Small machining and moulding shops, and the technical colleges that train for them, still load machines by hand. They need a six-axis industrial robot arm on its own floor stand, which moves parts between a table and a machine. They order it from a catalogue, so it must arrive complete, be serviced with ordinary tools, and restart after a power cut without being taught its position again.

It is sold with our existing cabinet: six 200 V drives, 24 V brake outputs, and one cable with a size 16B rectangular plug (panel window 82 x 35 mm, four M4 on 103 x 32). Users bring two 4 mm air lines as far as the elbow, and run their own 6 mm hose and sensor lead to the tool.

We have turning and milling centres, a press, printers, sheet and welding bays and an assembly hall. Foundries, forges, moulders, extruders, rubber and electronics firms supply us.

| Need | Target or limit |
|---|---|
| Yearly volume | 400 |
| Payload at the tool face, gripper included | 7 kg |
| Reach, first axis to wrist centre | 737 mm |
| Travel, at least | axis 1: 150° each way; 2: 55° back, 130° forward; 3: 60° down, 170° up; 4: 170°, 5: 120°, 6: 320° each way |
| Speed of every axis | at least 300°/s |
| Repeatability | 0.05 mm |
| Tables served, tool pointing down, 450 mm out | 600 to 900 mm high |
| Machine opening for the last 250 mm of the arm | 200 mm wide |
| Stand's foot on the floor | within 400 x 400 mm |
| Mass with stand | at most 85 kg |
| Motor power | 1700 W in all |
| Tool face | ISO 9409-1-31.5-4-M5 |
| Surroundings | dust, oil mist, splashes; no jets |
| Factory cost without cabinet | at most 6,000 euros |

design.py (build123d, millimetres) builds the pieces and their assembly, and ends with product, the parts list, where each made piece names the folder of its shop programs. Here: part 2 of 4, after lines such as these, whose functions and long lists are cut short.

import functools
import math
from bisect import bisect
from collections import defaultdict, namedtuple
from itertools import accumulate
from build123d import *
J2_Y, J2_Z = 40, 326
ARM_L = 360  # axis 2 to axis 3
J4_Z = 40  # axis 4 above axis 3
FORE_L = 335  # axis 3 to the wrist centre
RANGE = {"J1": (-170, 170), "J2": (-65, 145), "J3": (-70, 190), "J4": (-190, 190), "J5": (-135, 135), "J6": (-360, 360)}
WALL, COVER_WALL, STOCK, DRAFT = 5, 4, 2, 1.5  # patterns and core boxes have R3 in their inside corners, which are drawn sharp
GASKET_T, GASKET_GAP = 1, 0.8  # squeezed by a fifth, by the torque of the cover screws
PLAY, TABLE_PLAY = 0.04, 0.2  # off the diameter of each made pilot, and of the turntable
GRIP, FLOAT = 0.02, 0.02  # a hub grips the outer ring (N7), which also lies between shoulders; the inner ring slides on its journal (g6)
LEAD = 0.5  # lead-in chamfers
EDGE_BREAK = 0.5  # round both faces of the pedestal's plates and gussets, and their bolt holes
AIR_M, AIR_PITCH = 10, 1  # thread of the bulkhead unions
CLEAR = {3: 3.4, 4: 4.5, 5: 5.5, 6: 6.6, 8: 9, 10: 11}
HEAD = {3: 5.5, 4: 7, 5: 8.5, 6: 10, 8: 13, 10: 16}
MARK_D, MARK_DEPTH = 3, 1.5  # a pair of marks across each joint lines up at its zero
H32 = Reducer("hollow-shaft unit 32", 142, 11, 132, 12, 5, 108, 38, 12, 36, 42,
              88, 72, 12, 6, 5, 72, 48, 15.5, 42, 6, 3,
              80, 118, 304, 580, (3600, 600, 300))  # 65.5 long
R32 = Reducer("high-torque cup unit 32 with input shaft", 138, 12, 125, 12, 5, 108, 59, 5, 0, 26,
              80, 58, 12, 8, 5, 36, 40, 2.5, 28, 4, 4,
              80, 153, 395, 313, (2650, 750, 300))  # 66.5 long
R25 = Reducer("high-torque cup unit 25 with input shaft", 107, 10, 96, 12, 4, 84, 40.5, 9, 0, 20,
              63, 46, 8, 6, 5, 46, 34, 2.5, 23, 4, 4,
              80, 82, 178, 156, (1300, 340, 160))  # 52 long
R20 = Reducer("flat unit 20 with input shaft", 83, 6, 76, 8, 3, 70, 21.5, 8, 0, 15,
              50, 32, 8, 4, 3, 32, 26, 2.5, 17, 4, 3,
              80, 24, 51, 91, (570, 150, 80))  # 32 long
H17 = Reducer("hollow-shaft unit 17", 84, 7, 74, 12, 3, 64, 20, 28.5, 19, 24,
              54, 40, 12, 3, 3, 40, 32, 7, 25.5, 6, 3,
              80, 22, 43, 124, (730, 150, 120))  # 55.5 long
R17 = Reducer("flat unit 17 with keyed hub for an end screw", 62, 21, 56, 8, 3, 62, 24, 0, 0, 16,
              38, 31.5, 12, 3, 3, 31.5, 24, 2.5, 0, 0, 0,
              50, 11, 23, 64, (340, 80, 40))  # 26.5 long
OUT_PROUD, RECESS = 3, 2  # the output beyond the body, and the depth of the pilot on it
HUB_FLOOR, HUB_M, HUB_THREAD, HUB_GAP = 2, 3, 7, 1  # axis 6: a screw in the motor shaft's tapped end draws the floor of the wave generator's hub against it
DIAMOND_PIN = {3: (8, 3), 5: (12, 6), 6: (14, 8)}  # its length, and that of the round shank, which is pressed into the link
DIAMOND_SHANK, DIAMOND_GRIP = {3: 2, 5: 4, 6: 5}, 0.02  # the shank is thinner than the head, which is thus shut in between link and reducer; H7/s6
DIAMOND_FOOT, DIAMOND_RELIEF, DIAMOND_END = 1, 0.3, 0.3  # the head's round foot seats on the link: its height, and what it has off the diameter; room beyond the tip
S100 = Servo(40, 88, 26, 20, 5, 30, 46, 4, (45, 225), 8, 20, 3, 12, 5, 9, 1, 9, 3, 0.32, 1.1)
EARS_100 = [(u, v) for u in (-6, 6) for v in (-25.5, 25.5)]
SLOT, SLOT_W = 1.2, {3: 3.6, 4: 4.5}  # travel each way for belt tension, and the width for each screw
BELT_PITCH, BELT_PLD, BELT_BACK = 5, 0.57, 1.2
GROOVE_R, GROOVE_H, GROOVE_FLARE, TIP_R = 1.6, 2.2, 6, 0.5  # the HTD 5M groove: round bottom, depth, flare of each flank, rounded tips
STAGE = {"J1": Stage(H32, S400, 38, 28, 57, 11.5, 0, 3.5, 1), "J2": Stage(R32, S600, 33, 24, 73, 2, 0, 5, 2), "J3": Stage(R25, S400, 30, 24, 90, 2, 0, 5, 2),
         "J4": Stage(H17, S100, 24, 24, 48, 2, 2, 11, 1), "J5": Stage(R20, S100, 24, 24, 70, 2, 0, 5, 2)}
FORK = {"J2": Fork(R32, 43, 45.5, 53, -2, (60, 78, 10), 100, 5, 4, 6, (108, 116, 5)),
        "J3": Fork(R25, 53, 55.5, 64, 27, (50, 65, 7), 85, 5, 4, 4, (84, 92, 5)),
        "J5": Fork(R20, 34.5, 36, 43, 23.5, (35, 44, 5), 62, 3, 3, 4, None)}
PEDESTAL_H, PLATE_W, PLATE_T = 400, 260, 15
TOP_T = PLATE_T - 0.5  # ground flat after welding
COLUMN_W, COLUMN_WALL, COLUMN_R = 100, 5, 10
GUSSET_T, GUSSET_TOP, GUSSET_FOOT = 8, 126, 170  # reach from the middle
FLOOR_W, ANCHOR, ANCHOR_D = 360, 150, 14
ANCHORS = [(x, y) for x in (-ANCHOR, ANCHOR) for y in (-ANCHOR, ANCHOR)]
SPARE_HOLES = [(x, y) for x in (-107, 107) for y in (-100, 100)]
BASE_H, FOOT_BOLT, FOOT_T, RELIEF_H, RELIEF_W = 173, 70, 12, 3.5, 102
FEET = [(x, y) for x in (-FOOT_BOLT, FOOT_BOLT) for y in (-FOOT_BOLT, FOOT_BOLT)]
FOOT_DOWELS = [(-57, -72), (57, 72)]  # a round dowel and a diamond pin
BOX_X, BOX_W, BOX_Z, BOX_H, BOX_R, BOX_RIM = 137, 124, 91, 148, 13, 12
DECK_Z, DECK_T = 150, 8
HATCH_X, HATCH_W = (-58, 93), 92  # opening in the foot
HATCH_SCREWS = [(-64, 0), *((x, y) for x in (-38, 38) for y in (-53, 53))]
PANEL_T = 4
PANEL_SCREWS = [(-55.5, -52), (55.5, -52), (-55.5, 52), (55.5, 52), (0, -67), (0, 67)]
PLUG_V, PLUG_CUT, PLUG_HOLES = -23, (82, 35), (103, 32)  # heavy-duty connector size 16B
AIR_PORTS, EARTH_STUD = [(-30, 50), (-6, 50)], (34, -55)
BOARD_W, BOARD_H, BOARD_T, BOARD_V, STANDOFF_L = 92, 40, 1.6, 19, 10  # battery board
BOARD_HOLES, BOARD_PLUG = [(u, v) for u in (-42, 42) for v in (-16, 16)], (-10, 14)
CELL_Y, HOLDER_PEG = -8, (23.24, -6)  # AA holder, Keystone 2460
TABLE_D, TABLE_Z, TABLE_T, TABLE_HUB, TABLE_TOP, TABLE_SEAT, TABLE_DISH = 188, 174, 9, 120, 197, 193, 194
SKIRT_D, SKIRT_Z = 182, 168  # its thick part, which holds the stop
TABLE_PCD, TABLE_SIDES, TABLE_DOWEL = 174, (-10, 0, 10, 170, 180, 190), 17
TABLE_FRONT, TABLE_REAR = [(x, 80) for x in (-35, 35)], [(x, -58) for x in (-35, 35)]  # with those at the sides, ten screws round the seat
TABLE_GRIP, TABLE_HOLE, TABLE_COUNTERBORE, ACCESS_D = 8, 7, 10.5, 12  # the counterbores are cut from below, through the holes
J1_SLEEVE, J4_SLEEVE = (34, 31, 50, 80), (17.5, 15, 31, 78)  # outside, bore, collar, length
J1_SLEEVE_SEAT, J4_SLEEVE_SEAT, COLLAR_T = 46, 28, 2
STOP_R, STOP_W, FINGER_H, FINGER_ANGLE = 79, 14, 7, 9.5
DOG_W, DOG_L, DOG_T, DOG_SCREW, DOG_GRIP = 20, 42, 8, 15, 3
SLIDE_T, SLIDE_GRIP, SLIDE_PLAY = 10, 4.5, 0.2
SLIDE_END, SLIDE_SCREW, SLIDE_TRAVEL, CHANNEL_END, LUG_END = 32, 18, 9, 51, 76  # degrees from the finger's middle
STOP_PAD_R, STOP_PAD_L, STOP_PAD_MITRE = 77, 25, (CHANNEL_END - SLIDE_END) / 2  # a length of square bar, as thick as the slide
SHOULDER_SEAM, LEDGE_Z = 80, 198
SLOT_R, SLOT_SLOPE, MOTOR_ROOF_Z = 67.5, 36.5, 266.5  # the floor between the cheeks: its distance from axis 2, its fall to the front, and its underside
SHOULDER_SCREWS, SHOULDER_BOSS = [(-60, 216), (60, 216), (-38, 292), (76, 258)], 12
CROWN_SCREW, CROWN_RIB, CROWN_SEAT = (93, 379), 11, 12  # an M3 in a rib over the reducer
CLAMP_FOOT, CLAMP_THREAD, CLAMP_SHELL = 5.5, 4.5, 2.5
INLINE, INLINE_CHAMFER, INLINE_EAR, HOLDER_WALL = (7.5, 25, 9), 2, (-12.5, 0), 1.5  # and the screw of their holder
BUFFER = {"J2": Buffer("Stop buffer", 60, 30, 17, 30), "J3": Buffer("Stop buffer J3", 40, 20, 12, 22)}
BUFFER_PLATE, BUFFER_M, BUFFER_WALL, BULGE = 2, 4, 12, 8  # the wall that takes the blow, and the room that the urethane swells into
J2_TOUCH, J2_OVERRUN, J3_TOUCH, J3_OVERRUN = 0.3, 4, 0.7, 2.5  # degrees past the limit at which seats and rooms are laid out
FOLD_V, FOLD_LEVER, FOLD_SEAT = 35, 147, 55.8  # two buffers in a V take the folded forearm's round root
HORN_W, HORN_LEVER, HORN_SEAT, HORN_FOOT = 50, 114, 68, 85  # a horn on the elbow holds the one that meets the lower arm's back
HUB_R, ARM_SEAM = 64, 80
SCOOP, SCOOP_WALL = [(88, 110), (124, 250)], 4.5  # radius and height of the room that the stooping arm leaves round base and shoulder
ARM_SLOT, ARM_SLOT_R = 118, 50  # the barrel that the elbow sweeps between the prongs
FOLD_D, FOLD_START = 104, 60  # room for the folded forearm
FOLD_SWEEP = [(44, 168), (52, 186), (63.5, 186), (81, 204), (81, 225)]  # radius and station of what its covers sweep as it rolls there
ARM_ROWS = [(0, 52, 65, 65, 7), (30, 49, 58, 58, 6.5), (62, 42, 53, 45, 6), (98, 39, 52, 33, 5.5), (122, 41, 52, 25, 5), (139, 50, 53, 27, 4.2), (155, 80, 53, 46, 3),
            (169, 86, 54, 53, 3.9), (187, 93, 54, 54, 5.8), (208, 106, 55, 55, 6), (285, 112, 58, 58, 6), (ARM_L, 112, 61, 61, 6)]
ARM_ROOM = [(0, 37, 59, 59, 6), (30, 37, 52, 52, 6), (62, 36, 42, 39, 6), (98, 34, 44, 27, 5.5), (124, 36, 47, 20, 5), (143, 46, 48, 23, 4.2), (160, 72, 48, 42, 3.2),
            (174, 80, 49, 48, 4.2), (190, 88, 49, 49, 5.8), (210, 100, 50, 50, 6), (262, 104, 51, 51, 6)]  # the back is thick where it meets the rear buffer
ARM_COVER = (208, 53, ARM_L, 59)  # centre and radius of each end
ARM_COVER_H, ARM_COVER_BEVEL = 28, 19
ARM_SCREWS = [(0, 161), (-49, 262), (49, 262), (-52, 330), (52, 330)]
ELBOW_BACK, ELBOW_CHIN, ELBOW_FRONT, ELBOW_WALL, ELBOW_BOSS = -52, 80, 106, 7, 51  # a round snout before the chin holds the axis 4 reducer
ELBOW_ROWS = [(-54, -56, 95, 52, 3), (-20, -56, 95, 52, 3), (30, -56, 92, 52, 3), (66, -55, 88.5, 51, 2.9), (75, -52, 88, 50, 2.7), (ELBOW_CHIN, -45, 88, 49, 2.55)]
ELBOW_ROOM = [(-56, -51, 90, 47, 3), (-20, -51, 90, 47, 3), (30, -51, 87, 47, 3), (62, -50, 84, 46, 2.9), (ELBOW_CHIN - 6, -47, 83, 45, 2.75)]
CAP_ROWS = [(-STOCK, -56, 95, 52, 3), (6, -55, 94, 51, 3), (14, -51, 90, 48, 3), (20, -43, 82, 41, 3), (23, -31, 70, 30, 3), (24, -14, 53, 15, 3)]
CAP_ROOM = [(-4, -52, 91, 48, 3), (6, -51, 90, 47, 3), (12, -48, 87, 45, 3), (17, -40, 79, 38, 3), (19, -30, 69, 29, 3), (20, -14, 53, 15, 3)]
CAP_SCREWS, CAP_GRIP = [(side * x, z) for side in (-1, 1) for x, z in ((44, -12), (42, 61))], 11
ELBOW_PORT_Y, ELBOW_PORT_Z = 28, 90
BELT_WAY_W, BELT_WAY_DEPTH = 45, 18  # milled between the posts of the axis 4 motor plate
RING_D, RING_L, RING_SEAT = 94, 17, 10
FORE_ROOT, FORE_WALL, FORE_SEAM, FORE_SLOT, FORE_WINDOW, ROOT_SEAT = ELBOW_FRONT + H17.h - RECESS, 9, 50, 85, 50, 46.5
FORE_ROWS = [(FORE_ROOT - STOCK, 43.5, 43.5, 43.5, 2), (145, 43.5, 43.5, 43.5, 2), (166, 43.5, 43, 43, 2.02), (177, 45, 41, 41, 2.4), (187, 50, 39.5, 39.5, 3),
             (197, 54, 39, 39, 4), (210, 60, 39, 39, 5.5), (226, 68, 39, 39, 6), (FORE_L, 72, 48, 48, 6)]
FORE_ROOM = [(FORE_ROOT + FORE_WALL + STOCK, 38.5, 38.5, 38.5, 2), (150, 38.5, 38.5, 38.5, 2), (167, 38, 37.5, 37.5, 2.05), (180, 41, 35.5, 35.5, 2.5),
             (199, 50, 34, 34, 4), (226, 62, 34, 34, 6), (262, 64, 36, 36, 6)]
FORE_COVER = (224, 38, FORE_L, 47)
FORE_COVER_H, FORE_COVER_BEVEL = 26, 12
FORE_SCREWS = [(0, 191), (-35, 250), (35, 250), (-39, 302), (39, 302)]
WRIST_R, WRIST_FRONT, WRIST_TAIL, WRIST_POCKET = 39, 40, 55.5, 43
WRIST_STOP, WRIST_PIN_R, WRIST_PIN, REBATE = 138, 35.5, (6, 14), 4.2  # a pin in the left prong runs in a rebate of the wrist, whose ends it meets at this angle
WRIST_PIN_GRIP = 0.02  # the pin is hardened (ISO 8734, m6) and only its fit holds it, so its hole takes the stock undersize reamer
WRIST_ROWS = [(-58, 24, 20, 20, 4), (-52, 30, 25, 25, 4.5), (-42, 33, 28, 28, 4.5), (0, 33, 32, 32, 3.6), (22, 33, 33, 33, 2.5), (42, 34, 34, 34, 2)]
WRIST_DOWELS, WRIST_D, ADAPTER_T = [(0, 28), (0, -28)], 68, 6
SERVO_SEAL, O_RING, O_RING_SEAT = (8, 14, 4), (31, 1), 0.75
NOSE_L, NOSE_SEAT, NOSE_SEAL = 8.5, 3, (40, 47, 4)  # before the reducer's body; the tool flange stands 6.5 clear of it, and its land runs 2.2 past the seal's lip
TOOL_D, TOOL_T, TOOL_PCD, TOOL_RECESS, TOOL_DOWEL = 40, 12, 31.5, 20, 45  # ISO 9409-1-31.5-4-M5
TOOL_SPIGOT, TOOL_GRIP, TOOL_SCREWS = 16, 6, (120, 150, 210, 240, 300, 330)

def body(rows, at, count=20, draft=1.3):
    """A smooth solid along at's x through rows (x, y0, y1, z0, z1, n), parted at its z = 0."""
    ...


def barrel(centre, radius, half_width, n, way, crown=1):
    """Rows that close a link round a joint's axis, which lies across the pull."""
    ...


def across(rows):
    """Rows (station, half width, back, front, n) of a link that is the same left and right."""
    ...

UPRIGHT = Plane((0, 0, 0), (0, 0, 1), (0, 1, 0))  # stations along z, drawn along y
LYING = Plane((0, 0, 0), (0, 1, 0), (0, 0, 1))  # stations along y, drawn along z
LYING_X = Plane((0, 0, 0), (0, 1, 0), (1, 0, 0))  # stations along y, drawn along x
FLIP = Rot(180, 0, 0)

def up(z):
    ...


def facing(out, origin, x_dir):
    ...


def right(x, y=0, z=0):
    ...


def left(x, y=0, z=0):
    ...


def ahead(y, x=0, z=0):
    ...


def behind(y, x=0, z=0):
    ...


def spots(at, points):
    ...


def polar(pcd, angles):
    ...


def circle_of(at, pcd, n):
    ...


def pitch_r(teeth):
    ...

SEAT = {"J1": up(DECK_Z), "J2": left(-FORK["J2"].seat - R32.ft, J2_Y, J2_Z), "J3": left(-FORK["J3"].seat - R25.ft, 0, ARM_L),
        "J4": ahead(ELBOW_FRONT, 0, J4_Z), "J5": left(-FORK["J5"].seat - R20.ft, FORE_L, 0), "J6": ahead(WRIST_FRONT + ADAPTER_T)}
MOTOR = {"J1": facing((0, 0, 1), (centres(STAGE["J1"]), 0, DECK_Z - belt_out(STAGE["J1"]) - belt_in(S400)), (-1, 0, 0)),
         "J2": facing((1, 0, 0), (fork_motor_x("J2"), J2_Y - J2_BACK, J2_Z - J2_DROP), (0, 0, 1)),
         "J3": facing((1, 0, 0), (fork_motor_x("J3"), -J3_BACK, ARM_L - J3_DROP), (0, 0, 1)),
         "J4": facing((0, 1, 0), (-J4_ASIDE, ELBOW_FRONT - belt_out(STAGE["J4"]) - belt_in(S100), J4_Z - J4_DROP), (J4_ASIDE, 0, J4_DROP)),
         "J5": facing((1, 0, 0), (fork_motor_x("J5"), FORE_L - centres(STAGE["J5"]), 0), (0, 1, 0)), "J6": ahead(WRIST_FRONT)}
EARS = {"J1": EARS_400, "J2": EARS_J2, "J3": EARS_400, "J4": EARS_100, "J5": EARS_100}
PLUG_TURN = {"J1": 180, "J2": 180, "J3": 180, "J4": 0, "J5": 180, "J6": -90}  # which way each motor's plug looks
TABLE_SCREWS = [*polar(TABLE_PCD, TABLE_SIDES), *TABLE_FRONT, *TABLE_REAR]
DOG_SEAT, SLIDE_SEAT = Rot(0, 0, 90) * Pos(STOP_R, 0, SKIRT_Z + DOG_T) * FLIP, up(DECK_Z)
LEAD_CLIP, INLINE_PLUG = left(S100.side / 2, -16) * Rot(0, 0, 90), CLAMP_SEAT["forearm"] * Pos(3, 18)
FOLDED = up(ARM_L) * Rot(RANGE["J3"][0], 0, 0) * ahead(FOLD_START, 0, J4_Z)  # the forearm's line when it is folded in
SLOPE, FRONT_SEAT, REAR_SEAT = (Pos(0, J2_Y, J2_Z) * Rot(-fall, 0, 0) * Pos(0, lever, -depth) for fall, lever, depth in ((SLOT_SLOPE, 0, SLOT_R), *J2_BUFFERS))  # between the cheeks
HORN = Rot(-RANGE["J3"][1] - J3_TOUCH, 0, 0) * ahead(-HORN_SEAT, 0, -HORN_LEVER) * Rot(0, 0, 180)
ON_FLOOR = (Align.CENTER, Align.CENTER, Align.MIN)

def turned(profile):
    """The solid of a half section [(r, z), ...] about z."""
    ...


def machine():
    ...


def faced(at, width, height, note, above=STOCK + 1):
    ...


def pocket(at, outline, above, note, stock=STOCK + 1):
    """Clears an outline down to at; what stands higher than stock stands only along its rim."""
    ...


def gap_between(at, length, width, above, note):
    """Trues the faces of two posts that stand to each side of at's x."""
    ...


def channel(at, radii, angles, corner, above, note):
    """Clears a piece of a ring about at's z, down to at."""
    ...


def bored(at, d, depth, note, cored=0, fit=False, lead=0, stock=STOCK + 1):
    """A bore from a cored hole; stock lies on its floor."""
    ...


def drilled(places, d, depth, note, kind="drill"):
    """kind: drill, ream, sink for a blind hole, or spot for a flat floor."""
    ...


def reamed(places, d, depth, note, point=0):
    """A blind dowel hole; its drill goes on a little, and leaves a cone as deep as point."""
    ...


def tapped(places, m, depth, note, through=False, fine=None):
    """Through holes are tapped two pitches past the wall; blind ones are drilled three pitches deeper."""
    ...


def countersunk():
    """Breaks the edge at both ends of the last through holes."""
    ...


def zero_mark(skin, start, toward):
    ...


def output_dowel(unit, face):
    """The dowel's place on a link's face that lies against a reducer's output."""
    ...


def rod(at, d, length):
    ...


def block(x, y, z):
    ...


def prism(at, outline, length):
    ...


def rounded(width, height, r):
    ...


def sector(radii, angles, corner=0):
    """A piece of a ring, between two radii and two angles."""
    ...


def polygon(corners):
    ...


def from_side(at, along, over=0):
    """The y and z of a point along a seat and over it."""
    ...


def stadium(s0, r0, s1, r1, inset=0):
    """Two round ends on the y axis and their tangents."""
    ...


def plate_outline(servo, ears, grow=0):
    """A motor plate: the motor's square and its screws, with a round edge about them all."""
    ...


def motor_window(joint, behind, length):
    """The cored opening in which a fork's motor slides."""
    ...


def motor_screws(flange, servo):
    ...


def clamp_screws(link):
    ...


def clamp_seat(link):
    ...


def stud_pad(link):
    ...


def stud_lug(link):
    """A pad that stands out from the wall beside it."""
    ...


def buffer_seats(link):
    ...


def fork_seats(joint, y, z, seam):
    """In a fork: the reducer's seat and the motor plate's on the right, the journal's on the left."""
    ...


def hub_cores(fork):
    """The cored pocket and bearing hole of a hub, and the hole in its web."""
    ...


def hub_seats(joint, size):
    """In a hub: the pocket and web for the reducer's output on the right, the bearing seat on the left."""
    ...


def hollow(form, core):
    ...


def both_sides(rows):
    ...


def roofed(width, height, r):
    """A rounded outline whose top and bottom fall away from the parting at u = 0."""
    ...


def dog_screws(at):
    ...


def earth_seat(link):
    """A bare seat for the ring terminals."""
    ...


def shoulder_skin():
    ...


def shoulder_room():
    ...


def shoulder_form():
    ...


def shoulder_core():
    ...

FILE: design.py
def make_shoulder():
    with BuildPart() as shoulder:
        hollow(shoulder_form(), shoulder_core())
        faced(up(TABLE_Z) * FLIP, 215, 215, "bottom rim")
        bored(up(TABLE_Z) * FLIP, TABLE_D, TABLE_T, "seat of the turntable", cored=TABLE_HUB, fit=True, lead=LEAD)
        holes = [Pos(x, y, TABLE_Z + TABLE_T) * FLIP for x, y in TABLE_SCREWS]
        drilled(holes, TABLE_HOLE, 22, "turntable screws")
        drilled([up(TABLE_GRIP) * at for at in holes], TABLE_COUNTERBORE, 10, "counterbores", kind="back spot")
        drilled(spots(up(TABLE_Z + 32), TABLE_FRONT), TABLE_COUNTERBORE, 9, "wells of the front screws", kind="sink")
        drilled(spots(up(MOTOR_ROOF_Z + 18), TABLE_REAR), ACCESS_D, 20, "ways to the rear screws", kind="sink")
        buffer_seats("shoulder")
        zero_mark(shoulder_form(), (0.01, 150, TABLE_Z + 5), (0, -1, 0))
        zero_mark(shoulder_form(), (-FORK["J2"].gap - 5, 150, J2_Z), (0, -1, 0))
        reamed([Pos(*polar(TABLE_PCD, [TABLE_DOWEL])[0], TABLE_Z + TABLE_T) * FLIP], 4, 7, "turntable dowel")
        for side in (right, left):
            pocket(side(SHOULDER_SEAM, 20, LEDGE_Z + 112), rounded(230, 224, 11), 26, "seat of the cover")
            tapped([side(SHOULDER_SEAM, y, z) for y, z in SHOULDER_SCREWS], 4, 10, "cover screws")
            tapped([side(SHOULDER_SEAM, *CROWN_SCREW)], 3, 8, "crown screw")
        machine()
        fork_seats("J2", J2_Y, J2_Z, SHOULDER_SEAM)
        clamp_seat("shoulder")
        earth_seat("shoulder")
        machine()
    return shoulder.part


def cover_screws(places, m, high, seat=None):
    """Counterbored holes of a cover whose joint face is at the places."""
    drilled([at * FLIP for at in places], CLEAR[m], high + 1, "screws")
    drilled([at * up(high + 22) for at in places], seat or 2 * m, 22, "counterbores", kind="spot")


def cover_bosses(places, d, high):
    return [at * up(-STOCK) * Solid.make_cone(d / 2, d / 2 + high * math.tan(math.radians(2 * DRAFT)), high) for at in places]


@functools.cache
def shoulder_cover_form(hand):
    """Outer body and core. hand: 1 on the right, -1 on the left. The cover goes on with the shoulder's skin, and has a floor, so that its gasket is a closed ring."""
    seam, side = SHOULDER_SEAM + GASKET_GAP, right if hand > 0 else left
    with BuildPart() as beyond:
        with BuildSketch(Plane.XZ):
            Polygon(*[(hand * x, z) for x, z in ((seam - STOCK, LEDGE_Z + 0.6), (120, LEDGE_Z + 1.6), (120, 420), (seam - STOCK, 420))][::hand], align=None)
        extrude(amount=140, both=True)
    with BuildPart() as core:
        add(shoulder_room())
        add(cover_bosses([side(seam, y, z) for y, z in SHOULDER_SCREWS], 11, 30) + cover_bosses([side(seam, *CROWN_SCREW)], CROWN_SEAT + 5, 30), mode=Mode.SUBTRACT)
        add(up(COVER_WALL) * beyond.part, mode=Mode.INTERSECT)
    return shoulder_skin() & beyond.part, core.part


@functools.cache
def make_shoulder_cover(hand):
    seam, side = SHOULDER_SEAM + GASKET_GAP, right if hand > 0 else left
    with BuildPart() as cover:
        hollow(*shoulder_cover_form(hand))
        faced(side(seam, 25, 300) * FLIP, 200, 220, "joint face")
        cover_screws([side(seam, y, z) for y, z in SHOULDER_SCREWS], 4, 3)
        cover_screws([side(seam, *CROWN_SCREW)], 3, 3, CROWN_SEAT)
        machine()
    return cover.part


def arm_slot(grow):
    """The gap between the prongs: a U, swept about axis 3."""
    with BuildPart() as slot:
        with BuildSketch():
            RectangleRounded(2 * (FORK["J3"].gap + grow), 2 * (ARM_SLOT + grow), ARM_SLOT_R + grow)
            split(bisect_by=Plane.XZ)
        revolve(axis=Axis.X)
    return up(ARM_L) * slot.part


def side_room(outline, screws, boss):
    """The room under a side cover: its outline less the rim and the screws' bosses."""
    with BuildSketch() as sketch:
        add(stadium(*outline, WALL))
        with Locations(*screws):
            Circle(boss / 2, mode=Mode.SUBTRACT)
    return sketch.face()


def stooped(past):
    """The shoulder's place, seen from the arm when that is so far past its forward limit."""
    return Rot(RANGE["J2"][1] + past, 0, 0) * Pos(0, -J2_Y, -J2_Z)


def scoop(wall=0, flat_wall=0):
    """The shoulder's drum as the stooping arm meets it, under a flat that lands on the front buffer."""
    drum = turned([(0, SCOOP[0][1]), *((r + wall, z) for r, z in SCOOP), (0, SCOOP[-1][1])])
    under = polygon([(-75, -200), (120, -200), (120, flat_wall), (-25, flat_wall), (-75, 0)])
    return stooped(J2_OVERRUN) * drum & prism(stooped(J2_TOUCH) * FRONT_SEAT * up(BUFFER["J2"].high) * right(-130), under, 260)


def fold_room(wall=0):
    """Room for the folded forearm, with the V that holds its buffers."""
    v, floor, start = math.radians(FOLD_V), FOLD_D / 2 + wall, FOLD_LEVER - FOLD_START - BUFFER["J3"].width / 2 - BULGE
    side = [((FOLD_SEAT + 2 * wall - depth * math.cos(v)) / math.sin(v), -depth) for depth in (floor, floor - 16)]
    side.append((FORK["J3"].gap + 2 * wall, 0))
    return rod(FOLDED, 2 * floor - 0.4, start + 1) + prism(FOLDED * up(start - 20), polygon([*side, *((-x, y) for x, y in side[::-1])]), 110)


def roll_room(wall=0):
    profile = [(r + wall / 2, s - wall) for r, s in FOLD_SWEEP]
    return up(ARM_L) * Rot(RANGE["J3"][0] - J3_OVERRUN, 0, 0) * ahead(0, 0, J4_Z) * turned([(0, profile[0][1]), *profile, (0, profile[-1][1])])


@functools.cache
def arm_form():
    with BuildPart() as form:
        add(body([*barrel(0, HUB_R, 52, 7, -1), *across(ARM_ROWS), *barrel(ARM_L, ARM_COVER[3], 112, 6, 1)], UPRIGHT, 52))
        add(block((-ARM_SEAM - STOCK, ARM_SEAM + STOCK), (-80, 80), (-80, 440)), mode=Mode.INTERSECT)
        add([block(x, (-80, 80), (-80, 70)) for x in ((FORK["J2"].hub + STOCK, 90), (-90, -FORK["J2"].hub - STOCK))], mode=Mode.SUBTRACT)
        for room in (scoop(), fold_room(), roll_room()):  # for the shoulder and for the folded forearm
            add(room, mode=Mode.SUBTRACT)
    return form.part


@functools.cache
def arm_core():
    hub, fork, motor = FORK["J2"], FORK["J3"], MOTOR["J3"]
    floor, room = fork.seat + STOCK, side_room(ARM_COVER, ARM_SCREWS, 11)
    with BuildPart() as core:
        add(body([*barrel(0, HUB_R - 6, 37, 6, -1), *across(ARM_ROOM)], UPRIGHT, 34))
        add(block((-fork.seat + 4, fork.seat - 4), (-80, 80), (-80, 300)), mode=Mode.INTERSECT)
        add(arm_slot(WALL), mode=Mode.SUBTRACT)
        add([fold_room(SCOOP_WALL), roll_room(SCOOP_WALL), scoop(SCOOP_WALL, BUFFER_WALL)], mode=Mode.SUBTRACT)
        back, low = BUFFER["J3"].high - HORN_SEAT, ARM_L - HORN_LEVER - BUFFER["J3"].length
        add(prism(right(-HORN_W / 2), polygon([(back, low - 25), (back + BUFFER_WALL - 2, low), (back + BUFFER_WALL - 2, 270), (back, 270)]), HORN_W), mode=Mode.SUBTRACT)  # where the elbow's buffer lands
        add([rod(right(hub.web - STOCK), R32.body + 12, 55), rod(left(hub.hub - 13), hub.bearing[1] + 14, 20)], mode=Mode.SUBTRACT)
        add(hub_cores(hub))
        add(prism(left(floor), room, 18) - stud_pad("lower arm"))
        add(prism(right(floor), room, 18) - [prism(motor * Pos(0, v * 45, -20), rounded(34, 40, 5), 20 + STOCK) for v in (-1, 1)])  # less the pads of the motor plate
        add([motor_window("J3", 25, 30), prism(left(50, 0, motor.position.Z - 1), rounded(70, 66, 21), 20)])
        add([rod(right(fork.gap - 1, 0, ARM_L), R25.body - 2 * STOCK, 20), rod(left(fork.gap - 1, 0, ARM_L), fork.bearing[1] + 2 - 2 * STOCK, 20)])
        add(arm_slot(0) & block((-70, 70), (-63, 63), (200, ARM_L + 63)))
    return core.part


def make_lower_arm():
    with BuildPart() as arm:
        hollow(arm_form(), arm_core())
        hub_seats("J2", (140, 150))
        for side in (right, left):
            faced(side(ARM_SEAM, 0, 288), 130, 280, "seat of the cover")
            tapped(spots(side(ARM_SEAM), ARM_SCREWS), 4, 10, "cover screws")
        fork_seats("J3", 0, ARM_L, ARM_SEAM)
        clamp_seat("lower arm")
        earth_seat("lower arm")
        buffer_seats("lower arm")
        zero_mark(arm_form(), (4 - FORK["J2"].hub, 100, 0), (0, -1, 0))
        zero_mark(arm_form(), (-FORK["J3"].gap - 5, 0.01, ARM_L + 100), (0, 0, -1))
        machine()
    return arm.part


def dome(outline, inset, low, high, bevel):
    with BuildPart() as part:
        with BuildSketch(Plane.XY.offset(low)):
            add(stadium(*outline, inset))
        extrude(amount=high - low, taper=2 * DRAFT)
        chamfer(part.faces().sort_by(Axis.Z)[-1].edges(), bevel)
        fillet([e for e in part.edges() if e.bounding_box().size.Z < 0.01 and e.center().Z > 0], 8 - inset)
    return part.part


@functools.cache
def side_cover_form(outline, screws, boss, high, bevel):
    with BuildPart() as core:
        add(dome(outline, COVER_WALL, -STOCK - 1, high - COVER_WALL, bevel - 2.3))
        add(cover_bosses(spots(Pos(), screws), boss, high), mode=Mode.SUBTRACT)
    return dome(outline, 0, -STOCK, high, bevel), core.part


ARM_COVER_FORM = (ARM_COVER, tuple(ARM_SCREWS), 11, ARM_COVER_H, ARM_COVER_BEVEL)
FORE_COVER_FORM = (FORE_COVER, tuple(FORE_SCREWS), 9.5, FORE_COVER_H, FORE_COVER_BEVEL)


@functools.cache
def make_arm_cover():
    with BuildPart() as cover:
        hollow(*side_cover_form(*ARM_COVER_FORM))
        faced(Pos(0, 288) * FLIP, 130, 280, "joint face")
        cover_screws(spots(Pos(), ARM_SCREWS), 4, 5)
        machine()
    return cover.part


ELBOW_PORTS = spots(Pos(0, ELBOW_PORT_Y, ELBOW_PORT_Z), [(-10, 0), (10, 0)])


def horn():
    """It stands on the snout, and its front is faced with the reducer's seat."""
    foot, top, front = from_side(HORN, -23), from_side(HORN, BUFFER["J3"].length / 2 + 1), ELBOW_FRONT + STOCK
    with BuildPart() as part:
        with BuildSketch(Plane.YZ):
            Polygon(foot, (front, foot[1]), (front, top[1] - 6), (front - 6, top[1]), top, align=None)
        extrude(amount=HORN_W / 2, both=True)
    return part.part


@functools.cache
def elbow_form():
    with BuildPart() as form:
        add(body(both_sides(ELBOW_ROWS), LYING_X, 14))
        add(rod(ahead(ELBOW_CHIN - 4, 0, J4_Z), RING_D, ELBOW_FRONT + STOCK + 4 - ELBOW_CHIN))
        for side in (right, left):
            add(side(20) * Solid.make_cone(ELBOW_BOSS + 0.5, ELBOW_BOSS - 0.5, FORK["J3"].hub + STOCK - 20))
        add(horn())
    return form.part


@functools.cache
def elbow_core():
    fork = FORK["J3"]
    with BuildPart() as core:
        add(body(both_sides(ELBOW_ROOM), LYING_X, 12))
        add(rod(ahead(ELBOW_CHIN - 10, 0, J4_Z), RING_D - 2 * WALL, ELBOW_FRONT - ELBOW_WALL + 10 - ELBOW_CHIN))
        add([rod(right(fork.web - STOCK), R25.body + 12, 40), rod(left(fork.hub - 10), fork.bearing[1] + 14, 20)], mode=Mode.SUBTRACT)
        add([rod(ahead(ELBOW_BACK - 6, x, z), 10, 22) for x, z in CAP_SCREWS], mode=Mode.SUBTRACT)
        add(prism(Pos(0, ELBOW_PORT_Y, ELBOW_PORT_Z - 9), rounded(40, 20, 9), 12), mode=Mode.SUBTRACT)  # pad under the air fittings
        add(block((-HORN_W / 2, HORN_W / 2), (ELBOW_CHIN - 22, ELBOW_FRONT), (HORN_FOOT - 6, 100)), mode=Mode.SUBTRACT)  # under the horn
        add([stud_lug("elbow"), prism(clamp_screws("elbow")[0] * Pos(-4, 0, -10), rounded(18, 10, 4), 10)], mode=Mode.SUBTRACT)  # the last holds the clamp
        for v in (-1, 1):  # posts of the motor plate
            add(prism(MOTOR["J4"] * Pos(0, v * (BELT_WAY_W / 2 - STOCK + 20), S100.plate - STOCK), rounded(22, 40, 4), 25), mode=Mode.SUBTRACT)
        add(hub_cores(fork))
        add(rod(ahead(ELBOW_FRONT - 10, 0, J4_Z), H17.body - 2 * STOCK, 14))
    return core.part

def make_elbow():
    with BuildPart() as elbow:
        hollow(elbow_form(), elbow_core())
        hub_seats("J3", (110, 110))
        faced(behind(ELBOW_BACK, 0, 20), 112, 160, "seat of the cover")
        tapped(spots(behind(ELBOW_BACK), CAP_SCREWS), 4, 10, "cover screws")
        for v in (-1, 1):
            pocket(MOTOR["J4"] * Pos(0, v * 19.5, S100.plate) * FLIP, rounded(32, 22, 10.5), STOCK + 1, "seat of the motor plate")
        gap_between(MOTOR["J4"] * up(S100.plate + BELT_WAY_DEPTH) * FLIP, 22, BELT_WAY_W, BELT_WAY_DEPTH + STOCK, "way of the belt")
        tapped(spots(MOTOR["J4"] * up(S100.plate) * FLIP, EARS_100), 3, 8, "motor plate screws")
        faced(SEAT["J4"] * Pos(0, 13), 100, 126, "seat of the reducer")
        bored(SEAT["J4"], H17.body, ELBOW_WALL + 1, "pilot of the reducer", cored=H17.body - 2 * STOCK, fit=True, lead=LEAD, stock=0)
        tapped(circle_of(SEAT["J4"], H17.pcd, H17.n), H17.m, ELBOW_WALL, "reducer screws", through=True)
        pocket(Pos(0, ELBOW_CHIN - 6, HORN_FOOT), rounded(HORN_W + 16, 22, 6.2), 6, "room for the lower arm's lip")
        buffer_seats("elbow")
        clamp_seat("elbow")
        earth_seat("elbow")
        zero_mark(elbow_form(), (-100, 0, ARM_COVER[3] + 5), (1, 0, 0))
        drilled([at * up(6) for at in ELBOW_PORTS], 16, 6, "seats of the air fittings", kind="spot")
        tapped(ELBOW_PORTS, AIR_M, 9, "air fittings", through=True, fine=AIR_PITCH)
        machine()
    return elbow.part


@functools.cache
def elbow_cover_form():
    at = Plane((0, 0, 0), (0, 0, 1), (-1, 0, 0))
    with BuildPart() as core:
        add(body(both_sides(CAP_ROOM), at, 12))
        add(cover_bosses(spots(Pos(), CAP_SCREWS), 10.6, 24), mode=Mode.SUBTRACT)
    return body(both_sides(CAP_ROWS), at, 12), core.part


@functools.cache
def make_elbow_cover():
    with BuildPart() as cover:
        hollow(*elbow_cover_form())
        faced(Pos(0, 20) * FLIP, 112, 160, "joint face")
        cover_screws(spots(Pos(), CAP_SCREWS), 4, CAP_GRIP)
        machine()
    return cover.part


def along_forearm(hand, x):
    """A side face of the forearm, with v along it."""
    return facing((hand, 0, 0), (hand * x, 0, 0), (0, 0, -hand))


@functools.cache
def forearm_form():
    with BuildPart() as form:
        add(body([*across(FORE_ROWS), *barrel(FORE_L, FORE_COVER[3], 72, 6, 1)], LYING, 30))
        add(block((-FORE_SEAM - STOCK, FORE_SEAM + STOCK), (80, 400), (-60, 60)), mode=Mode.INTERSECT)
        with BuildSketch():
            with Locations((0, FORE_L - FORE_SLOT + 100)):
                RectangleRounded(2 * FORK["J5"].gap, 200, 10)
        extrude(amount=55, both=True, taper=-1.1, mode=Mode.SUBTRACT)
    return form.part


@functools.cache
def forearm_core():
    fork, motor, end = FORK["J5"], MOTOR["J5"], FORE_L - FORE_SLOT - WALL - 1
    floor, room = fork.seat + STOCK, side_room(FORE_COVER, FORE_SCREWS, 9.5)
    with BuildPart() as core:
        add(body(across(FORE_ROOM), LYING, 14))
        add(block((-39.5, 39.5), (80, end), (-60, 60)), mode=Mode.INTERSECT)
        add(prism(along_forearm(-1, floor), room, 9) - stud_pad("forearm"))
        add(prism(along_forearm(1, floor), room, 9) - block((40, motor.position.X + STOCK), (180, 246), (-50, 50)))
        add([motor_window("J5", 15, 20), prism(left(30, motor.position.Y), rounded(44, 56, 16), 18)])
        add([rod(right(fork.gap - 1, FORE_L), R20.body - 2 * STOCK, 14), rod(left(fork.gap - 1, FORE_L), fork.bearing[1] + 2 - 2 * STOCK, 14)])
        add(rod(ahead(end - 2), FORE_WINDOW, 10))  # the driver's way to the root screws
    return core.part


def make_forearm():
    with BuildPart() as forearm:
        hollow(forearm_form(), forearm_core())
        faced(behind(FORE_ROOT), 96, 96, "root")
        bored(behind(FORE_ROOT), H17.outd, RECESS, "pilot of the reducer output", fit=True, lead=0.3)
        bored(behind(FORE_ROOT + RECESS), J4_SLEEVE[2] + 1, COLLAR_T, "collar of the sleeve")
        bored(behind(FORE_ROOT + RECESS + COLLAR_T), J4_SLEEVE_SEAT, FORE_WALL - 1, "seat of the sleeve", fit=True, lead=0.3)
        drilled(circle_of(behind(FORE_ROOT + RECESS), H17.opcd, H17.on), CLEAR[3], FORE_WALL + 1, "output screws")
        drilled([output_dowel(H17, behind(FORE_ROOT + RECESS))], DIAMOND_SHANK[H17.pin], FORE_WALL + 1, "output dowel", kind="ream")
        drilled([behind(FORE_ROOT + FORE_WALL)], ROOT_SEAT, STOCK + 1, "seat of the output screws, cut through the sleeve's", kind="back spot")
        for hand, side in ((1, right), (-1, left)):
            faced(side(FORE_SEAM, 282), 210, 100, "seat of the cover")
            tapped(spots(along_forearm(hand, FORE_SEAM), FORE_SCREWS), 3, 6, "cover screws")
        fork_seats("J5", FORE_L, 0, FORE_SEAM)
        clamp_seat("forearm")
        clamp_seat("earth")
        earth_seat("forearm")
        tapped([INLINE_PLUG * Pos(*INLINE_EAR)], 3, CLAMP_THREAD + 1, "in-line plug")
        drilled([left(FORK["J5"].seat + STOCK, FORE_L - WRIST_PIN_R)], WRIST_PIN[0] - WRIST_PIN_GRIP, 10, "stop pin", kind="ream")
        zero_mark(forearm_form(), (0.01, FORE_ROOT + 5, 100), (0, 0, -1))
        zero_mark(forearm_form(), (-FORK["J5"].gap - 5, FORE_L, 100), (0, 0, -1))
        machine()
    return forearm.part


@functools.cache
def make_forearm_cover():
    with BuildPart() as cover:
        hollow(*side_cover_form(*FORE_COVER_FORM))
        faced(Pos(0, 283) * FLIP, 100, 210, "joint face")
        cover_screws(spots(Pos(), FORE_SCREWS), 3, 10)
        machine()
    return cover.part


@functools.cache
def wrist_form():
    half = FORK["J5"].hub + STOCK
    with BuildPart() as form:
        add(body(across(WRIST_ROWS), LYING, 16))
        add(prism(along_forearm(1, -half), roofed(90, 2 * WRIST_TAIL, 3), 2 * half), mode=Mode.INTERSECT)
        add(rod(right(-half), 2 * WRIST_R, 2 * half))
        add(wrist_rebate(), mode=Mode.SUBTRACT)
    return form.part


def wrist_rebate():
    """The track of the stop pin, on the left side; what it leaves at the front is the lug."""
    inner, outer, pin = WRIST_PIN_R - WRIST_PIN[0] / 2 - 1.2, WRIST_TAIL + 5, WRIST_PIN[0] / 2
    with BuildSketch() as track:
        Circle(outer)
        Circle(inner, mode=Mode.SUBTRACT)
        Polygon((0, 0), *polar(4 * outer, [180 + s * (180 - WRIST_STOP - math.degrees(math.asin(pin / WRIST_PIN_R))) for s in (-1, 1)]), align=None, mode=Mode.SUBTRACT)
    return prism(left(FORK["J5"].hub - REBATE), track.face(), REBATE + STOCK + 1)


@functools.cache
def wrist_core():
    tail = WRIST_FRONT - S100.length - 2
    with BuildPart() as core:
        add(prism(ahead(tail), rounded(WRIST_POCKET, WRIST_POCKET, 4), S100.length + 5))
        add(prism(left(15, tail / 2 + 4), rounded(-tail, 32, 5), 12))  # way of the motor's cable
        add(block((-FORK["J5"].hub + 5, 0), (-28, WRIST_FRONT + 3), (-5.5, 5.5)))  # way of its clip
        add(hub_cores(FORK["J5"]))
    return core.part


def make_wrist():
    with BuildPart() as wrist:
        hollow(wrist_form(), wrist_core())
        hub_seats("J5", (84, 84))
        zero_mark(wrist_form(), (REBATE + 4 - FORK["J5"].hub, 0, 100), (0, 0, -1))
        faced(ahead(WRIST_FRONT), 74, 74, "seat of the motor adapter")
        tapped(circle_of(ahead(WRIST_FRONT), R17.pcd, R17.n), 3, 7, "reducer screws")
        dowel, diamond = spots(ahead(WRIST_FRONT), WRIST_DOWELS)
        reamed([dowel], 3, 5, "adapter's dowel")
        reamed([diamond], DIAMOND_SHANK[3], 4, "adapter's diamond pin")
        machine()
    return wrist.part


# ---- Turned pieces: a half section (r, z), then the holes.
def spun(profile):
    with BuildPart() as part:
        with BuildSketch(Plane.XZ):
            Polygon(*profile, align=None)
        revolve(axis=Axis.Z)
    return part.part


def turntable_section():
    out, (_, seal, seal_w), c = DECK_Z + H32.h, FORK["J2"].seal, LEAD
    rim, top, seat, collar, room = (TABLE_D - TABLE_PLAY) / 2, TABLE_Z + TABLE_T, J1_SLEEVE_SEAT / 2, J1_SLEEVE[2] / 2 + 0.5, H32.body / 2 + 1
    return [(seal / 2 + c, SKIRT_Z), (SKIRT_D / 2 - c, SKIRT_Z), (SKIRT_D / 2, SKIRT_Z + c), (SKIRT_D / 2, TABLE_Z), (rim, TABLE_Z), (rim, top - c), (rim - c, top), (TABLE_HUB / 2, top),
            (TABLE_HUB / 2, TABLE_TOP - 2), (TABLE_HUB / 2 - 2, TABLE_TOP), (seat + 6, TABLE_TOP), (seat + 3, TABLE_DISH), (seat, TABLE_DISH), (seat, out + COLLAR_T + c), (seat + c, out + COLLAR_T),
            (collar, out + COLLAR_T), (collar, out), (H32.outd / 2, out), (H32.outd / 2, out - RECESS + 0.3), (H32.outd / 2 + 0.3, out - RECESS), (room, out - RECESS), (room, SKIRT_Z + seal_w),
            (seal / 2, SKIRT_Z + seal_w), (seal / 2, SKIRT_Z + c)]


def make_turntable():
    with BuildPart() as table:
        add(spun(turntable_section()))
        drilled(circle_of(up(TABLE_TOP), H32.opcd, H32.on), CLEAR[6], 10, "output screws")
        drilled(circle_of(up(TABLE_TOP), H32.opcd, H32.on), 11, TABLE_TOP - TABLE_SEAT, "counterbores", kind="spot")
        drilled([output_dowel(H32, up(TABLE_TOP) * Rot(0, 0, 180))], DIAMOND_SHANK[H32.pin], 10, "output dowel", kind="ream")
        tapped([Pos(x, y, SKIRT_Z) * FLIP for x, y in TABLE_SCREWS], 6, TABLE_Z + TABLE_T - SKIRT_Z, "shoulder screws", through=True)
        reamed(spots(up(TABLE_Z + TABLE_T), polar(TABLE_PCD, [TABLE_DOWEL])), 4, 6, "dowel")
        pocket(DOG_SEAT, rounded(2 * DOG_W - STOP_W + 7, DOG_L + 0.06, 3.2), DOG_T, "pocket of the stop", stock=DOG_T)  # its round corners lie beside the dog
        tapped(dog_screws(DOG_SEAT), 5, TABLE_Z + TABLE_T - SKIRT_Z - DOG_T, "stop screws", through=True)
        machine()
    return table.part


def journal_section(joint):
    """From the flange's seat at z = 0 toward the hub."""
    fork = FORK[joint]
    (bore, outer, width), c = fork.bearing, LEAD
    pilot, shoulder, seat, inner = (outer + 2 - PLAY) / 2, fork.seat - fork.hub - 0.3, (bore - FLOAT) / 2, bore / 2 - 5
    end, step = shoulder + 0.3 + width, fork.seat - fork.gap - 1
    return [(inner + 4, -fork.flange_t), (fork.flange / 2 - c, -fork.flange_t), (fork.flange / 2, c - fork.flange_t), (fork.flange / 2, 0), (pilot, 0), (pilot, step - c), (pilot - c, step),
            (bore / 2 + 1.5, step), (bore / 2 + 1.5, shoulder), (seat, shoulder), (seat, end - c), (seat - c, end), (inner + 2, end), (inner, end - 2), (inner, 4 - fork.flange_t)]


def make_journal(joint):
    fork = FORK[joint]
    with BuildPart() as journal:
        add(spun(journal_section(joint)))
        drilled(circle_of(up(-fork.flange_t) * FLIP, (fork.flange + fork.bearing[1] + 2) / 2, fork.n), CLEAR[fork.m], fork.flange_t, "screws")
        machine()
    return journal.part


def pulley_length(stage):
    """From the reducer's input face to the pulley's open end."""
    return stage.hub + stage.servo.rim + stage.servo.belt + 1 + (stage.servo.rim > 1) / 2 - stage.cup


def pulley_section(stage):
    """From the reducer's input face at z = 0; the cup that centres it on the input lies below. The heads of the screws are sunk where there is room."""
    unit, tip, end = stage.reducer, pitch_r(stage.big) - BELT_PLD, pulley_length(stage)
    cup, bore, rim, well = (unit.ind + PLAY) / 2, (unit.bore or unit.shaft - 6) / 2, stage.hub + stage.servo.rim - stage.cup, unit.ipcd / 2 + unit.im + 0.5
    sunk = [(well, end), (well, stage.web)] if stage.web < end else []
    return [(bore, 0), (cup, 0), (cup, 0.3 - stage.cup), (cup + 0.3, -stage.cup), (tip + 2.5, -stage.cup), (tip + 2.5, rim), (tip, rim),
            (tip, end - 0.3), (tip - 0.3, end), *sunk, (bore, stage.web)]


def groove(teeth):
    """Half of the groove that lies on the x axis: its bottom, the two ends of its flank, and where the tip's radius runs out; then the centres of the two radii."""
    tip, flare = pitch_r(teeth) - BELT_PLD, math.radians(GROOVE_FLARE)
    centre, along, side = Vector(tip - GROOVE_H + GROOVE_R, 0), Vector(math.cos(flare), math.sin(flare)), Vector(-math.sin(flare), math.cos(flare))
    start = centre + side * (GROOVE_R + TIP_R)
    flank = math.sqrt(start.dot(along) ** 2 - start.length ** 2 + (tip - TIP_R) ** 2) - start.dot(along)
    corner = start + along * flank
    return (centre - Vector(GROOVE_R, 0), centre + side * GROOVE_R, corner - side * TIP_R, corner.normalized() * tip), (centre, corner)


def grooves(teeth):
    (bottom, low, high, out), _ = groove(teeth)
    with BuildSketch() as one:
        with BuildLine():
            ThreePointArc((low.X, -low.Y), bottom, low)
            for s in (1, -1):
                Line((low.X, s * low.Y), (high.X, s * high.Y))
                RadiusArc((high.X, s * high.Y), (out.X, s * out.Y), -s * TIP_R)
            Polyline((out.X, out.Y), (out.X + 1, out.Y), (out.X + 1, -out.Y), (out.X, -out.Y))
        make_face()
    with BuildSketch() as sketch:
        with PolarLocations(0, teeth):
            add(one.sketch)
    return sketch.sketch


def make_reducer_pulley(joint):
    stage, unit = STAGE[joint], STAGE[joint].reducer
    with BuildPart() as pulley:
        add(spun(pulley_section(stage)))
        with BuildSketch(Plane.XY.offset(stage.hub + stage.servo.rim - stage.cup)):
            add(grooves(stage.big))
        extrude(amount=stage.servo.belt + 2, mode=Mode.SUBTRACT)
        drilled(circle_of(up(stage.web), unit.ipcd, unit.inn), CLEAR[unit.im], stage.web, "screws")
        machine()
    return pulley.part


def bell(bore, z, r, way):
    """A mouth of radius r at the end z of a bore, from the end's face inward."""
    return [(bore + r - r * math.sin(math.radians(a)), z - way * (r - r * math.cos(math.radians(a)))) for a in (0, 30, 60, 90)]


def j1_sleeve_section():
    """Pressed into the turntable from below; its collar is shut in by the reducer."""
    outer, bore, collar, length = (v / 2 for v in J1_SLEEVE)
    seat, top = J1_SLEEVE_SEAT / 2 + 0.04, DECK_Z + H32.h + COLLAR_T - TABLE_DISH
    low = top - COLLAR_T + 0.2
    return [(outer, -2 * length), (outer, low), (collar, low), (collar, top), (seat, top), (seat, -LEAD), (seat - LEAD, 0), *bell(bore, 0, 6, 1), *bell(bore, -2 * length, 1, -1)[::-1]]


def make_j1_sleeve():
    return spun(j1_sleeve_section())


def j4_sleeve_section():
    """Pressed into the forearm's root; its collar is shut in by the reducer."""
    outer, bore, collar, length = (v / 2 for v in J4_SLEEVE)
    seat, end = J4_SLEEVE_SEAT / 2 + 0.04, FORE_WALL - RECESS
    return [(outer, end - 2 * length), (outer, 0.2), (collar, 0.2), (collar, COLLAR_T), (seat, COLLAR_T), (seat, end - LEAD), (seat - LEAD, end), *bell(bore, end, 5, 1),
            *bell(bore, end - 2 * length, 0.8, -1)[::-1]]


def make_j4_sleeve():
    return spun(j4_sleeve_section())


def ring_section():
    inner, skirt, outer = (H17.body + 0.1) / 2, H17.od / 2 + 0.5, RING_D / 2
    return [(skirt, 0.5), (outer - 0.5, 0.5), (outer, 1), (outer, RING_L - 2), (outer - 2, RING_L), (inner, RING_L), (inner, H17.ft + LEAD), (inner + LEAD, H17.ft), (skirt, H17.ft)]


def make_j4_ring():
    with BuildPart() as ring:
        add(spun(ring_section()))
        drilled(circle_of(up(RING_L), H17.pcd, H17.n), CLEAR[3], RING_L - H17.ft, "screws")
        drilled(circle_of(up(RING_L), H17.pcd, H17.n), 6, RING_L - RING_SEAT, "counterbores", kind="spot")
        drilled([ahead(RING_D / 2, 0, RING_L - 5)], MARK_D, MARK_DEPTH, "zero mark", kind="sink")
        machine()
    return ring.part


def adapter_section():
    outer, seat, top = WRIST_D / 2, R17.body / 2, ADAPTER_T + RECESS
    bore, ring, floor = S100.pilot / 2, O_RING[0] / 2 + O_RING[1], ADAPTER_T - O_RING_SEAT
    return [(ring, 0), (outer - 0.3, 0), (outer, 0.3), (outer, top - 0.3), (outer - 0.3, top), (seat + 0.3, top), (seat, top - 0.3), (seat, ADAPTER_T),
            (ring, ADAPTER_T), (ring, floor), (bore, floor), (bore, O_RING_SEAT + 0.2), (bore + 0.2, O_RING_SEAT), (ring, O_RING_SEAT)]


def make_motor_adapter():
    with BuildPart() as adapter:
        add(spun(adapter_section()))
        drilled(circle_of(FLIP, R17.pcd, R17.n), CLEAR[3], ADAPTER_T, "reducer screws")
        tapped(motor_screws(Rot(0, 0, PLUG_TURN["J6"]), S100), S100.m, ADAPTER_T, "motor screws", through=True)
        drilled(spots(FLIP, WRIST_DOWELS), 3, ADAPTER_T, "dowels", kind="ream")
        machine()
    return adapter.part


def nose_section():
    """A cup over the reducer, whose body's front face is z = 0."""
    outer, inner, (_, seal, seal_w), skirt = WRIST_D / 2, (R17.body + 0.1) / 2, NOSE_SEAL, RECESS + 0.3 - R17.ft
    return [(inner + LEAD, skirt), (outer - 0.3, skirt), (outer, skirt + 0.3), (outer, NOSE_L - 1.5), (outer - 1.5, NOSE_L), (seal / 2 + 0.3, NOSE_L), (seal / 2, NOSE_L - 0.3),
            (seal / 2, NOSE_L - seal_w), (TOOL_D / 2 + 1.5, NOSE_L - seal_w), (TOOL_D / 2 + 1.5, 0), (inner, 0), (inner, skirt + LEAD)]


def make_nose():
    with BuildPart() as nose:
        add(spun(nose_section()))
        drilled(circle_of(up(NOSE_L), R17.pcd, R17.n), 6, NOSE_L - NOSE_SEAT, "counterbores", kind="spot")
        drilled(circle_of(up(NOSE_SEAT), R17.pcd, R17.n), CLEAR[3], NOSE_SEAT, "screws")
        drilled(spots(up(NOSE_L), polar(R17.pcd, [TOOL_DOWEL])), MARK_D, MARK_DEPTH, "zero mark, in line with the tool dowel", kind="spot")
        machine()
    return nose.part


def tool_flange_section():
    rim, recess, spigot = TOOL_D / 2, TOOL_RECESS / 2, (TOOL_SPIGOT - PLAY) / 2
    return [(3, 0.2 - RECESS), (spigot - 0.3, 0.2 - RECESS), (spigot, 0.5 - RECESS), (spigot, 0), (rim - LEAD, 0), (rim, LEAD), (rim, TOOL_T - LEAD), (rim - LEAD, TOOL_T),
            (recess + LEAD, TOOL_T), (recess, TOOL_T - LEAD), (recess, TOOL_T - 6), (3, TOOL_T - 6)]


def make_tool_flange():
    with BuildPart() as flange:  # ISO 9409-1-31.5-4-M5
        add(spun(tool_flange_section()))
        tapped(spots(up(TOOL_T), polar(TOOL_PCD, (0, 90, 180, 270))), 5, TOOL_T, "tool screws", through=True)
        reamed(spots(up(TOOL_T), polar(TOOL_PCD, [TOOL_DOWEL])), 5, 6, "tool dowel", point=0.9)
        drilled(spots(up(TOOL_T), polar(TOOL_PCD, [TOOL_DOWEL])), DIAMOND_SHANK[R17.pin], TOOL_T, "output dowel", kind="ream")
        drilled(spots(up(TOOL_T), polar(TOOL_PCD, TOOL_SCREWS)), CLEAR[3], TOOL_T, "output screws")
        drilled(spots(up(TOOL_T), polar(TOOL_PCD, TOOL_SCREWS)), 6, TOOL_T - TOOL_GRIP, "counterbores", kind="spot")
        machine()
    return flange.part


def finger_flank(side):
    """On the dog's body at the foot of its finger, with y square to a flank, which points at axis 1."""
    return Pos(-STOP_R, 0, DOG_T) * Rot(0, 0, side * FINGER_ANGLE / 2) * Pos(STOP_R, 0)


def make_stop_dog():
    middle = (STOP_W - DOG_W) / 2
    with BuildPart() as dog:
        with Locations((middle, 0)):
            Box(DOG_W, DOG_L, DOG_T + FINGER_H, align=ON_FLOOR)
        for end in (ahead(DOG_L / 2, middle, DOG_T), behind(-DOG_L / 2, middle, DOG_T)):
            faced(end, DOG_W + 6, DOG_W + 6, "end")
        for side in (1, -1):
            pocket(finger_flank(side) * Pos(middle, side * 10), rounded(DOG_W + 16, 20, 5.2), FINGER_H, "side of the finger", stock=FINGER_H)
        pocket(Pos(-STOP_W / 2 - 10, 0, DOG_T), rounded(20, 30, 5.2), FINGER_H, "back of the finger", stock=FINGER_H)  # it passes the reducer's screws
        drilled(dog_screws(up(DOG_T)), 9.5, DOG_T - DOG_GRIP, "counterbores", kind="spot")
        drilled(dog_screws(up(DOG_GRIP)), CLEAR[5], DOG_GRIP, "screws")
        machine()
    return dog.part


def on_track(width):
    return STOP_R - width / 2, STOP_R + width / 2


def stop_slide_outline():
    return sector(on_track(STOP_W), (-SLIDE_END, SLIDE_END), LEAD)


def make_stop_slide():
    with BuildPart() as slide:
        extrude(stop_slide_outline(), SLIDE_T + FINGER_H, dir=(0, 0, 1))
        for side in (1, -1):
            channel(up(SLIDE_T), on_track(STOP_W + 12), (side * FINGER_ANGLE / 2, side * (SLIDE_END + 2)), 5.2, FINGER_H, "side of the finger")
            for floor, depth, width, corner, note in ((up(SLIDE_GRIP), SLIDE_T - SLIDE_GRIP, HEAD[5] + 1, 3.2, "way of the screw's head"),
                                                      (up(SLIDE_GRIP + 0.3) * FLIP, SLIDE_GRIP + 0.3, 6, 2.7, "slot")):
                half = SLIDE_TRAVEL + math.degrees(width / 2 / STOP_R)
                channel(floor, on_track(width), (side * SLIDE_SCREW - half, side * SLIDE_SCREW + half), corner, depth, note)
        machine()
    return slide.part


def make_stop_pad():
    """Its mitred ends lie between the slide and the channel's end."""
    slant = math.tan(math.radians(STOP_PAD_MITRE))
    with BuildPart() as pad:
        with BuildSketch():
            Polygon(*[(x, side * (STOP_PAD_L / 2 + x * slant)) for side in (-1, 1) for x in (side * SLIDE_T / 2, -side * SLIDE_T / 2)], align=None)
        extrude(amount=SLIDE_T)
    return pad.part


# ---- Plates: a cut outline, then drilled holes.
def motor_plate_blank(joint):
    servo = STAGE[joint].servo
    with BuildSketch() as blank:
        add(plate_outline(servo, EARS[joint]))
        Circle(servo.pilot / 2 + 0.1, mode=Mode.SUBTRACT)
        with Locations(*EARS[joint]):
            SlotCenterToCenter(2 * SLOT, SLOT_W[servo.m - 1], mode=Mode.SUBTRACT)
    return blank.face()


def make_motor_plate(joint):
    servo = STAGE[joint].servo
    with BuildPart() as plate:
        extrude(motor_plate_blank(joint), servo.plate, dir=(0, 0, 1))
        tapped(spots(up(servo.plate), polar(servo.pcd, servo.holes)), servo.m, servo.plate, "motor screws", through=True)
        machine()
    return plate.part


BOTTOM_T, SINK_D = 3, 6.9


def bottom_plate_blank():
    with BuildSketch() as blank:
        with Locations((sum(HATCH_X) / 2 - 4.5, 0)):
            RectangleRounded(HATCH_X[1] - HATCH_X[0] + 15, RELIEF_W - 2, 8)
        RectangleRounded(RELIEF_W - 8, 120, 6)
    return blank.face()


def make_bottom_plate():
    with BuildPart() as plate:
        extrude(bottom_plate_blank(), BOTTOM_T, dir=(0, 0, 1))
        with Locations(*[Pos(x, y) * FLIP for x, y in HATCH_SCREWS]):
            CounterSinkHole(CLEAR[3] / 2, SINK_D / 2, counter_sink_angle=90)
    return plate.part


def panel_blank():
    with BuildSketch() as blank:
        RectangleRounded(BOX_W - 1, BOX_H - 3, BOX_R)
        with Locations((0, PLUG_V)):
            RectangleRounded(*PLUG_CUT, 3, mode=Mode.SUBTRACT)
        with Locations(*PANEL_SCREWS):
            Circle(CLEAR[4] / 2, mode=Mode.SUBTRACT)
    return blank.face()


PLUG_SCREWS = [(u * PLUG_HOLES[0] / 2, v * PLUG_HOLES[1] / 2) for u in (-1, 1) for v in (-1, 1)]


def make_connector_plate():
    with BuildPart() as plate:
        extrude(panel_blank(), PANEL_T, dir=(0, 0, 1))
        tapped([*spots(Pos(0, PLUG_V, PANEL_T), PLUG_SCREWS), Pos(*EARTH_STUD, PANEL_T)], 4, PANEL_T, "socket and earth screws", through=True)
        tapped(spots(Pos(0, BOARD_V, PANEL_T), BOARD_HOLES), 3, PANEL_T, "standoffs", through=True)
        drilled(spots(up(PANEL_T), AIR_PORTS), AIR_M + 0.3, PANEL_T, "air fittings")
        machine()
    return plate.part


def panel_gasket_blank():
    with BuildSketch() as blank:
        RectangleRounded(BOX_W - 1, BOX_H - 3, BOX_R)
        RectangleRounded(BOX_W - 2 * BOX_RIM, BOX_H - 2 * BOX_RIM - 2, 8, mode=Mode.SUBTRACT)
        with Locations(*PANEL_SCREWS):
            Circle(CLEAR[4] / 2, mode=Mode.SUBTRACT)
    return blank.face()


def joint_face(cover, at=Pos()):
    """A cover's joint face, laid flat: the blank of its gasket."""
    return (at.inverse() * cover).faces().filter_by(Plane.XY).sort_by(Axis.Z)[0]


def make_gasket(blank):
    with BuildPart() as gasket:
        extrude(blank, GASKET_T, dir=(0, 0, 1))
    return gasket.part


def shoulder_gasket_blank():
    return joint_face(make_shoulder_cover(1), right(SHOULDER_SEAM + GASKET_GAP))


def rims(plate):
    return [edge for face in plate.faces().filter_by(Plane.XY) for edge in face.outer_wire().edges()]


def top_plate_blank():
    with BuildSketch() as blank:
        RectangleRounded(PLATE_W, PLATE_W, 2)
    return blank.face()


def make_top_plate():
    with BuildPart() as plate:
        extrude(top_plate_blank(), TOP_T, dir=(0, 0, 1))
        chamfer(rims(plate), EDGE_BREAK)
        tapped(spots(up(TOP_T), FEET + SPARE_HOLES), 10, TOP_T, "foot bolts and spare holes", through=True)
        countersunk()
        for at, d in zip(spots(up(TOP_T), FOOT_DOWELS), (6, DIAMOND_SHANK[6])):
            drilled([at], d, 9, "foot dowels", kind="ream")
        drilled([up(TOP_T)], 8, TOP_T, "vent of the column")
        machine()
    return plate.part


def floor_plate_blank():
    with BuildSketch() as blank:
        RectangleRounded(FLOOR_W, FLOOR_W, 15)
    return blank.face()


def make_floor_plate():
    with BuildPart() as plate:
        extrude(floor_plate_blank(), PLATE_T, dir=(0, 0, 1))
        chamfer(rims(plate), EDGE_BREAK)
        drilled(spots(up(PLATE_T), ANCHORS), ANCHOR_D, PLATE_T, "anchors")
        countersunk()
        machine()
    return plate.part


COLUMN_H = PEDESTAL_H - PLATE_T - TOP_T

def gusset_blank():
    root, snipe = COLUMN_W / 2, 10
    with BuildSketch() as blank:
        Polygon((root + snipe, 0), (GUSSET_FOOT, 0), (GUSSET_TOP, COLUMN_H), (root + snipe, COLUMN_H), (root, COLUMN_H - snipe), (root, snipe), align=None)
    return blank.face()


def make_gusset():
    with BuildPart() as gusset:
        extrude(gusset_blank(), GUSSET_T, dir=(0, 0, 1))
        chamfer(rims(gusset), EDGE_BREAK)
    return gusset.part


def make_column():
    with BuildPart() as column:
        with BuildSketch():
            RectangleRounded(COLUMN_W, COLUMN_W, COLUMN_R)
            RectangleRounded(COLUMN_W - 2 * COLUMN_WALL, COLUMN_W - 2 * COLUMN_WALL, COLUMN_R - COLUMN_WALL, mode=Mode.SUBTRACT)
        extrude(amount=COLUMN_H)
    return column.part


def make_battery_board():
    with BuildPart() as board:
        with BuildSketch():
            Rectangle(BOARD_W, BOARD_H)
            with Locations(*BOARD_HOLES):
                Circle(1.6, mode=Mode.SUBTRACT)
            with Locations(*[(s * HOLDER_PEG[0], CELL_Y + s * HOLDER_PEG[1]) for s in (1, -1)]):
                Circle(1.32, mode=Mode.SUBTRACT)
        extrude(amount=BOARD_T)
    return board.part


# ---- Bought units
def output_depth(unit):
    return max(2 * unit.om, 7)


def output_holes(unit):
    return polar(unit.opcd, [360 * (k + 0.5 * (unit is not R17)) / unit.on for k in range(unit.on)])


def make_reducer_housing(unit):
    body_r, front, disc, gap, room = unit.body / 2, unit.h - OUT_PROUD, unit.h - output_depth(unit) - 2.3, 0.4, 7 + (0.3 if unit.ipcd else HUB_GAP) - unit.spigot
    flange = [(body_r, 0), (unit.od / 2, 0), (unit.od / 2, unit.ft), (body_r, unit.ft)] if unit.od > unit.body else []
    with BuildPart() as housing:
        add(spun([(unit.ind / 2 + gap, -unit.spigot), (body_r - LEAD, -unit.spigot), (body_r, LEAD - unit.spigot), *flange, (body_r, front - LEAD), (body_r - LEAD, front),
                  (unit.outd / 2 + gap, front), (unit.outd / 2 + gap, disc), (unit.shaft / 2 + gap, disc), (unit.shaft / 2 + gap, room), (unit.ind / 2 + gap, room)]))
        with Locations(*circle_of(up(unit.ft), unit.pcd, unit.n)):
            Hole(CLEAR[unit.m] / 2, unit.ft)
    return housing.part


def make_reducer_output(unit):
    low, inner, pilot = unit.h - output_depth(unit) - 2, unit.shaft / 2 + 0.4, TOOL_SPIGOT / 2
    room = low + 3 if unit.ipcd else S100.shaft_l - ADAPTER_T + HUB_FLOOR + HUB_M + HUB_GAP
    centre = [(inner, unit.h), (inner, low)] if unit.bore else [(pilot, unit.h), (pilot, unit.h - RECESS), (0, unit.h - RECESS), (0, room), (inner, room), (inner, low)]
    with BuildPart() as output:
        add(spun([(unit.outd / 2, low), (unit.outd / 2, unit.h - 0.4), (unit.outd / 2 - 0.4, unit.h), *centre]))
        with Locations(*spots(up(unit.h), output_holes(unit))):
            Hole(unit.om / 2, output_depth(unit))
        with Locations(*spots(up(unit.h), polar(unit.ppcd, [TOOL_DOWEL * (unit is R17)]))):
            Hole(unit.pin / 2, DIAMOND_PIN[unit.pin][0] - DIAMOND_PIN[unit.pin][1] + DIAMOND_END)
    return output.part


def input_depth(unit):
    return 2 * unit.im + 0.5


def input_section(unit, high, bore):
    low, step = -unit.spigot - unit.proud, 7 - unit.spigot
    return [(unit.ind / 2 - 0.3, low), (unit.ind / 2, low + 0.3), (unit.ind / 2, step), (unit.shaft / 2, step), (unit.shaft / 2, high), (bore / 2, high), (bore / 2, low)]
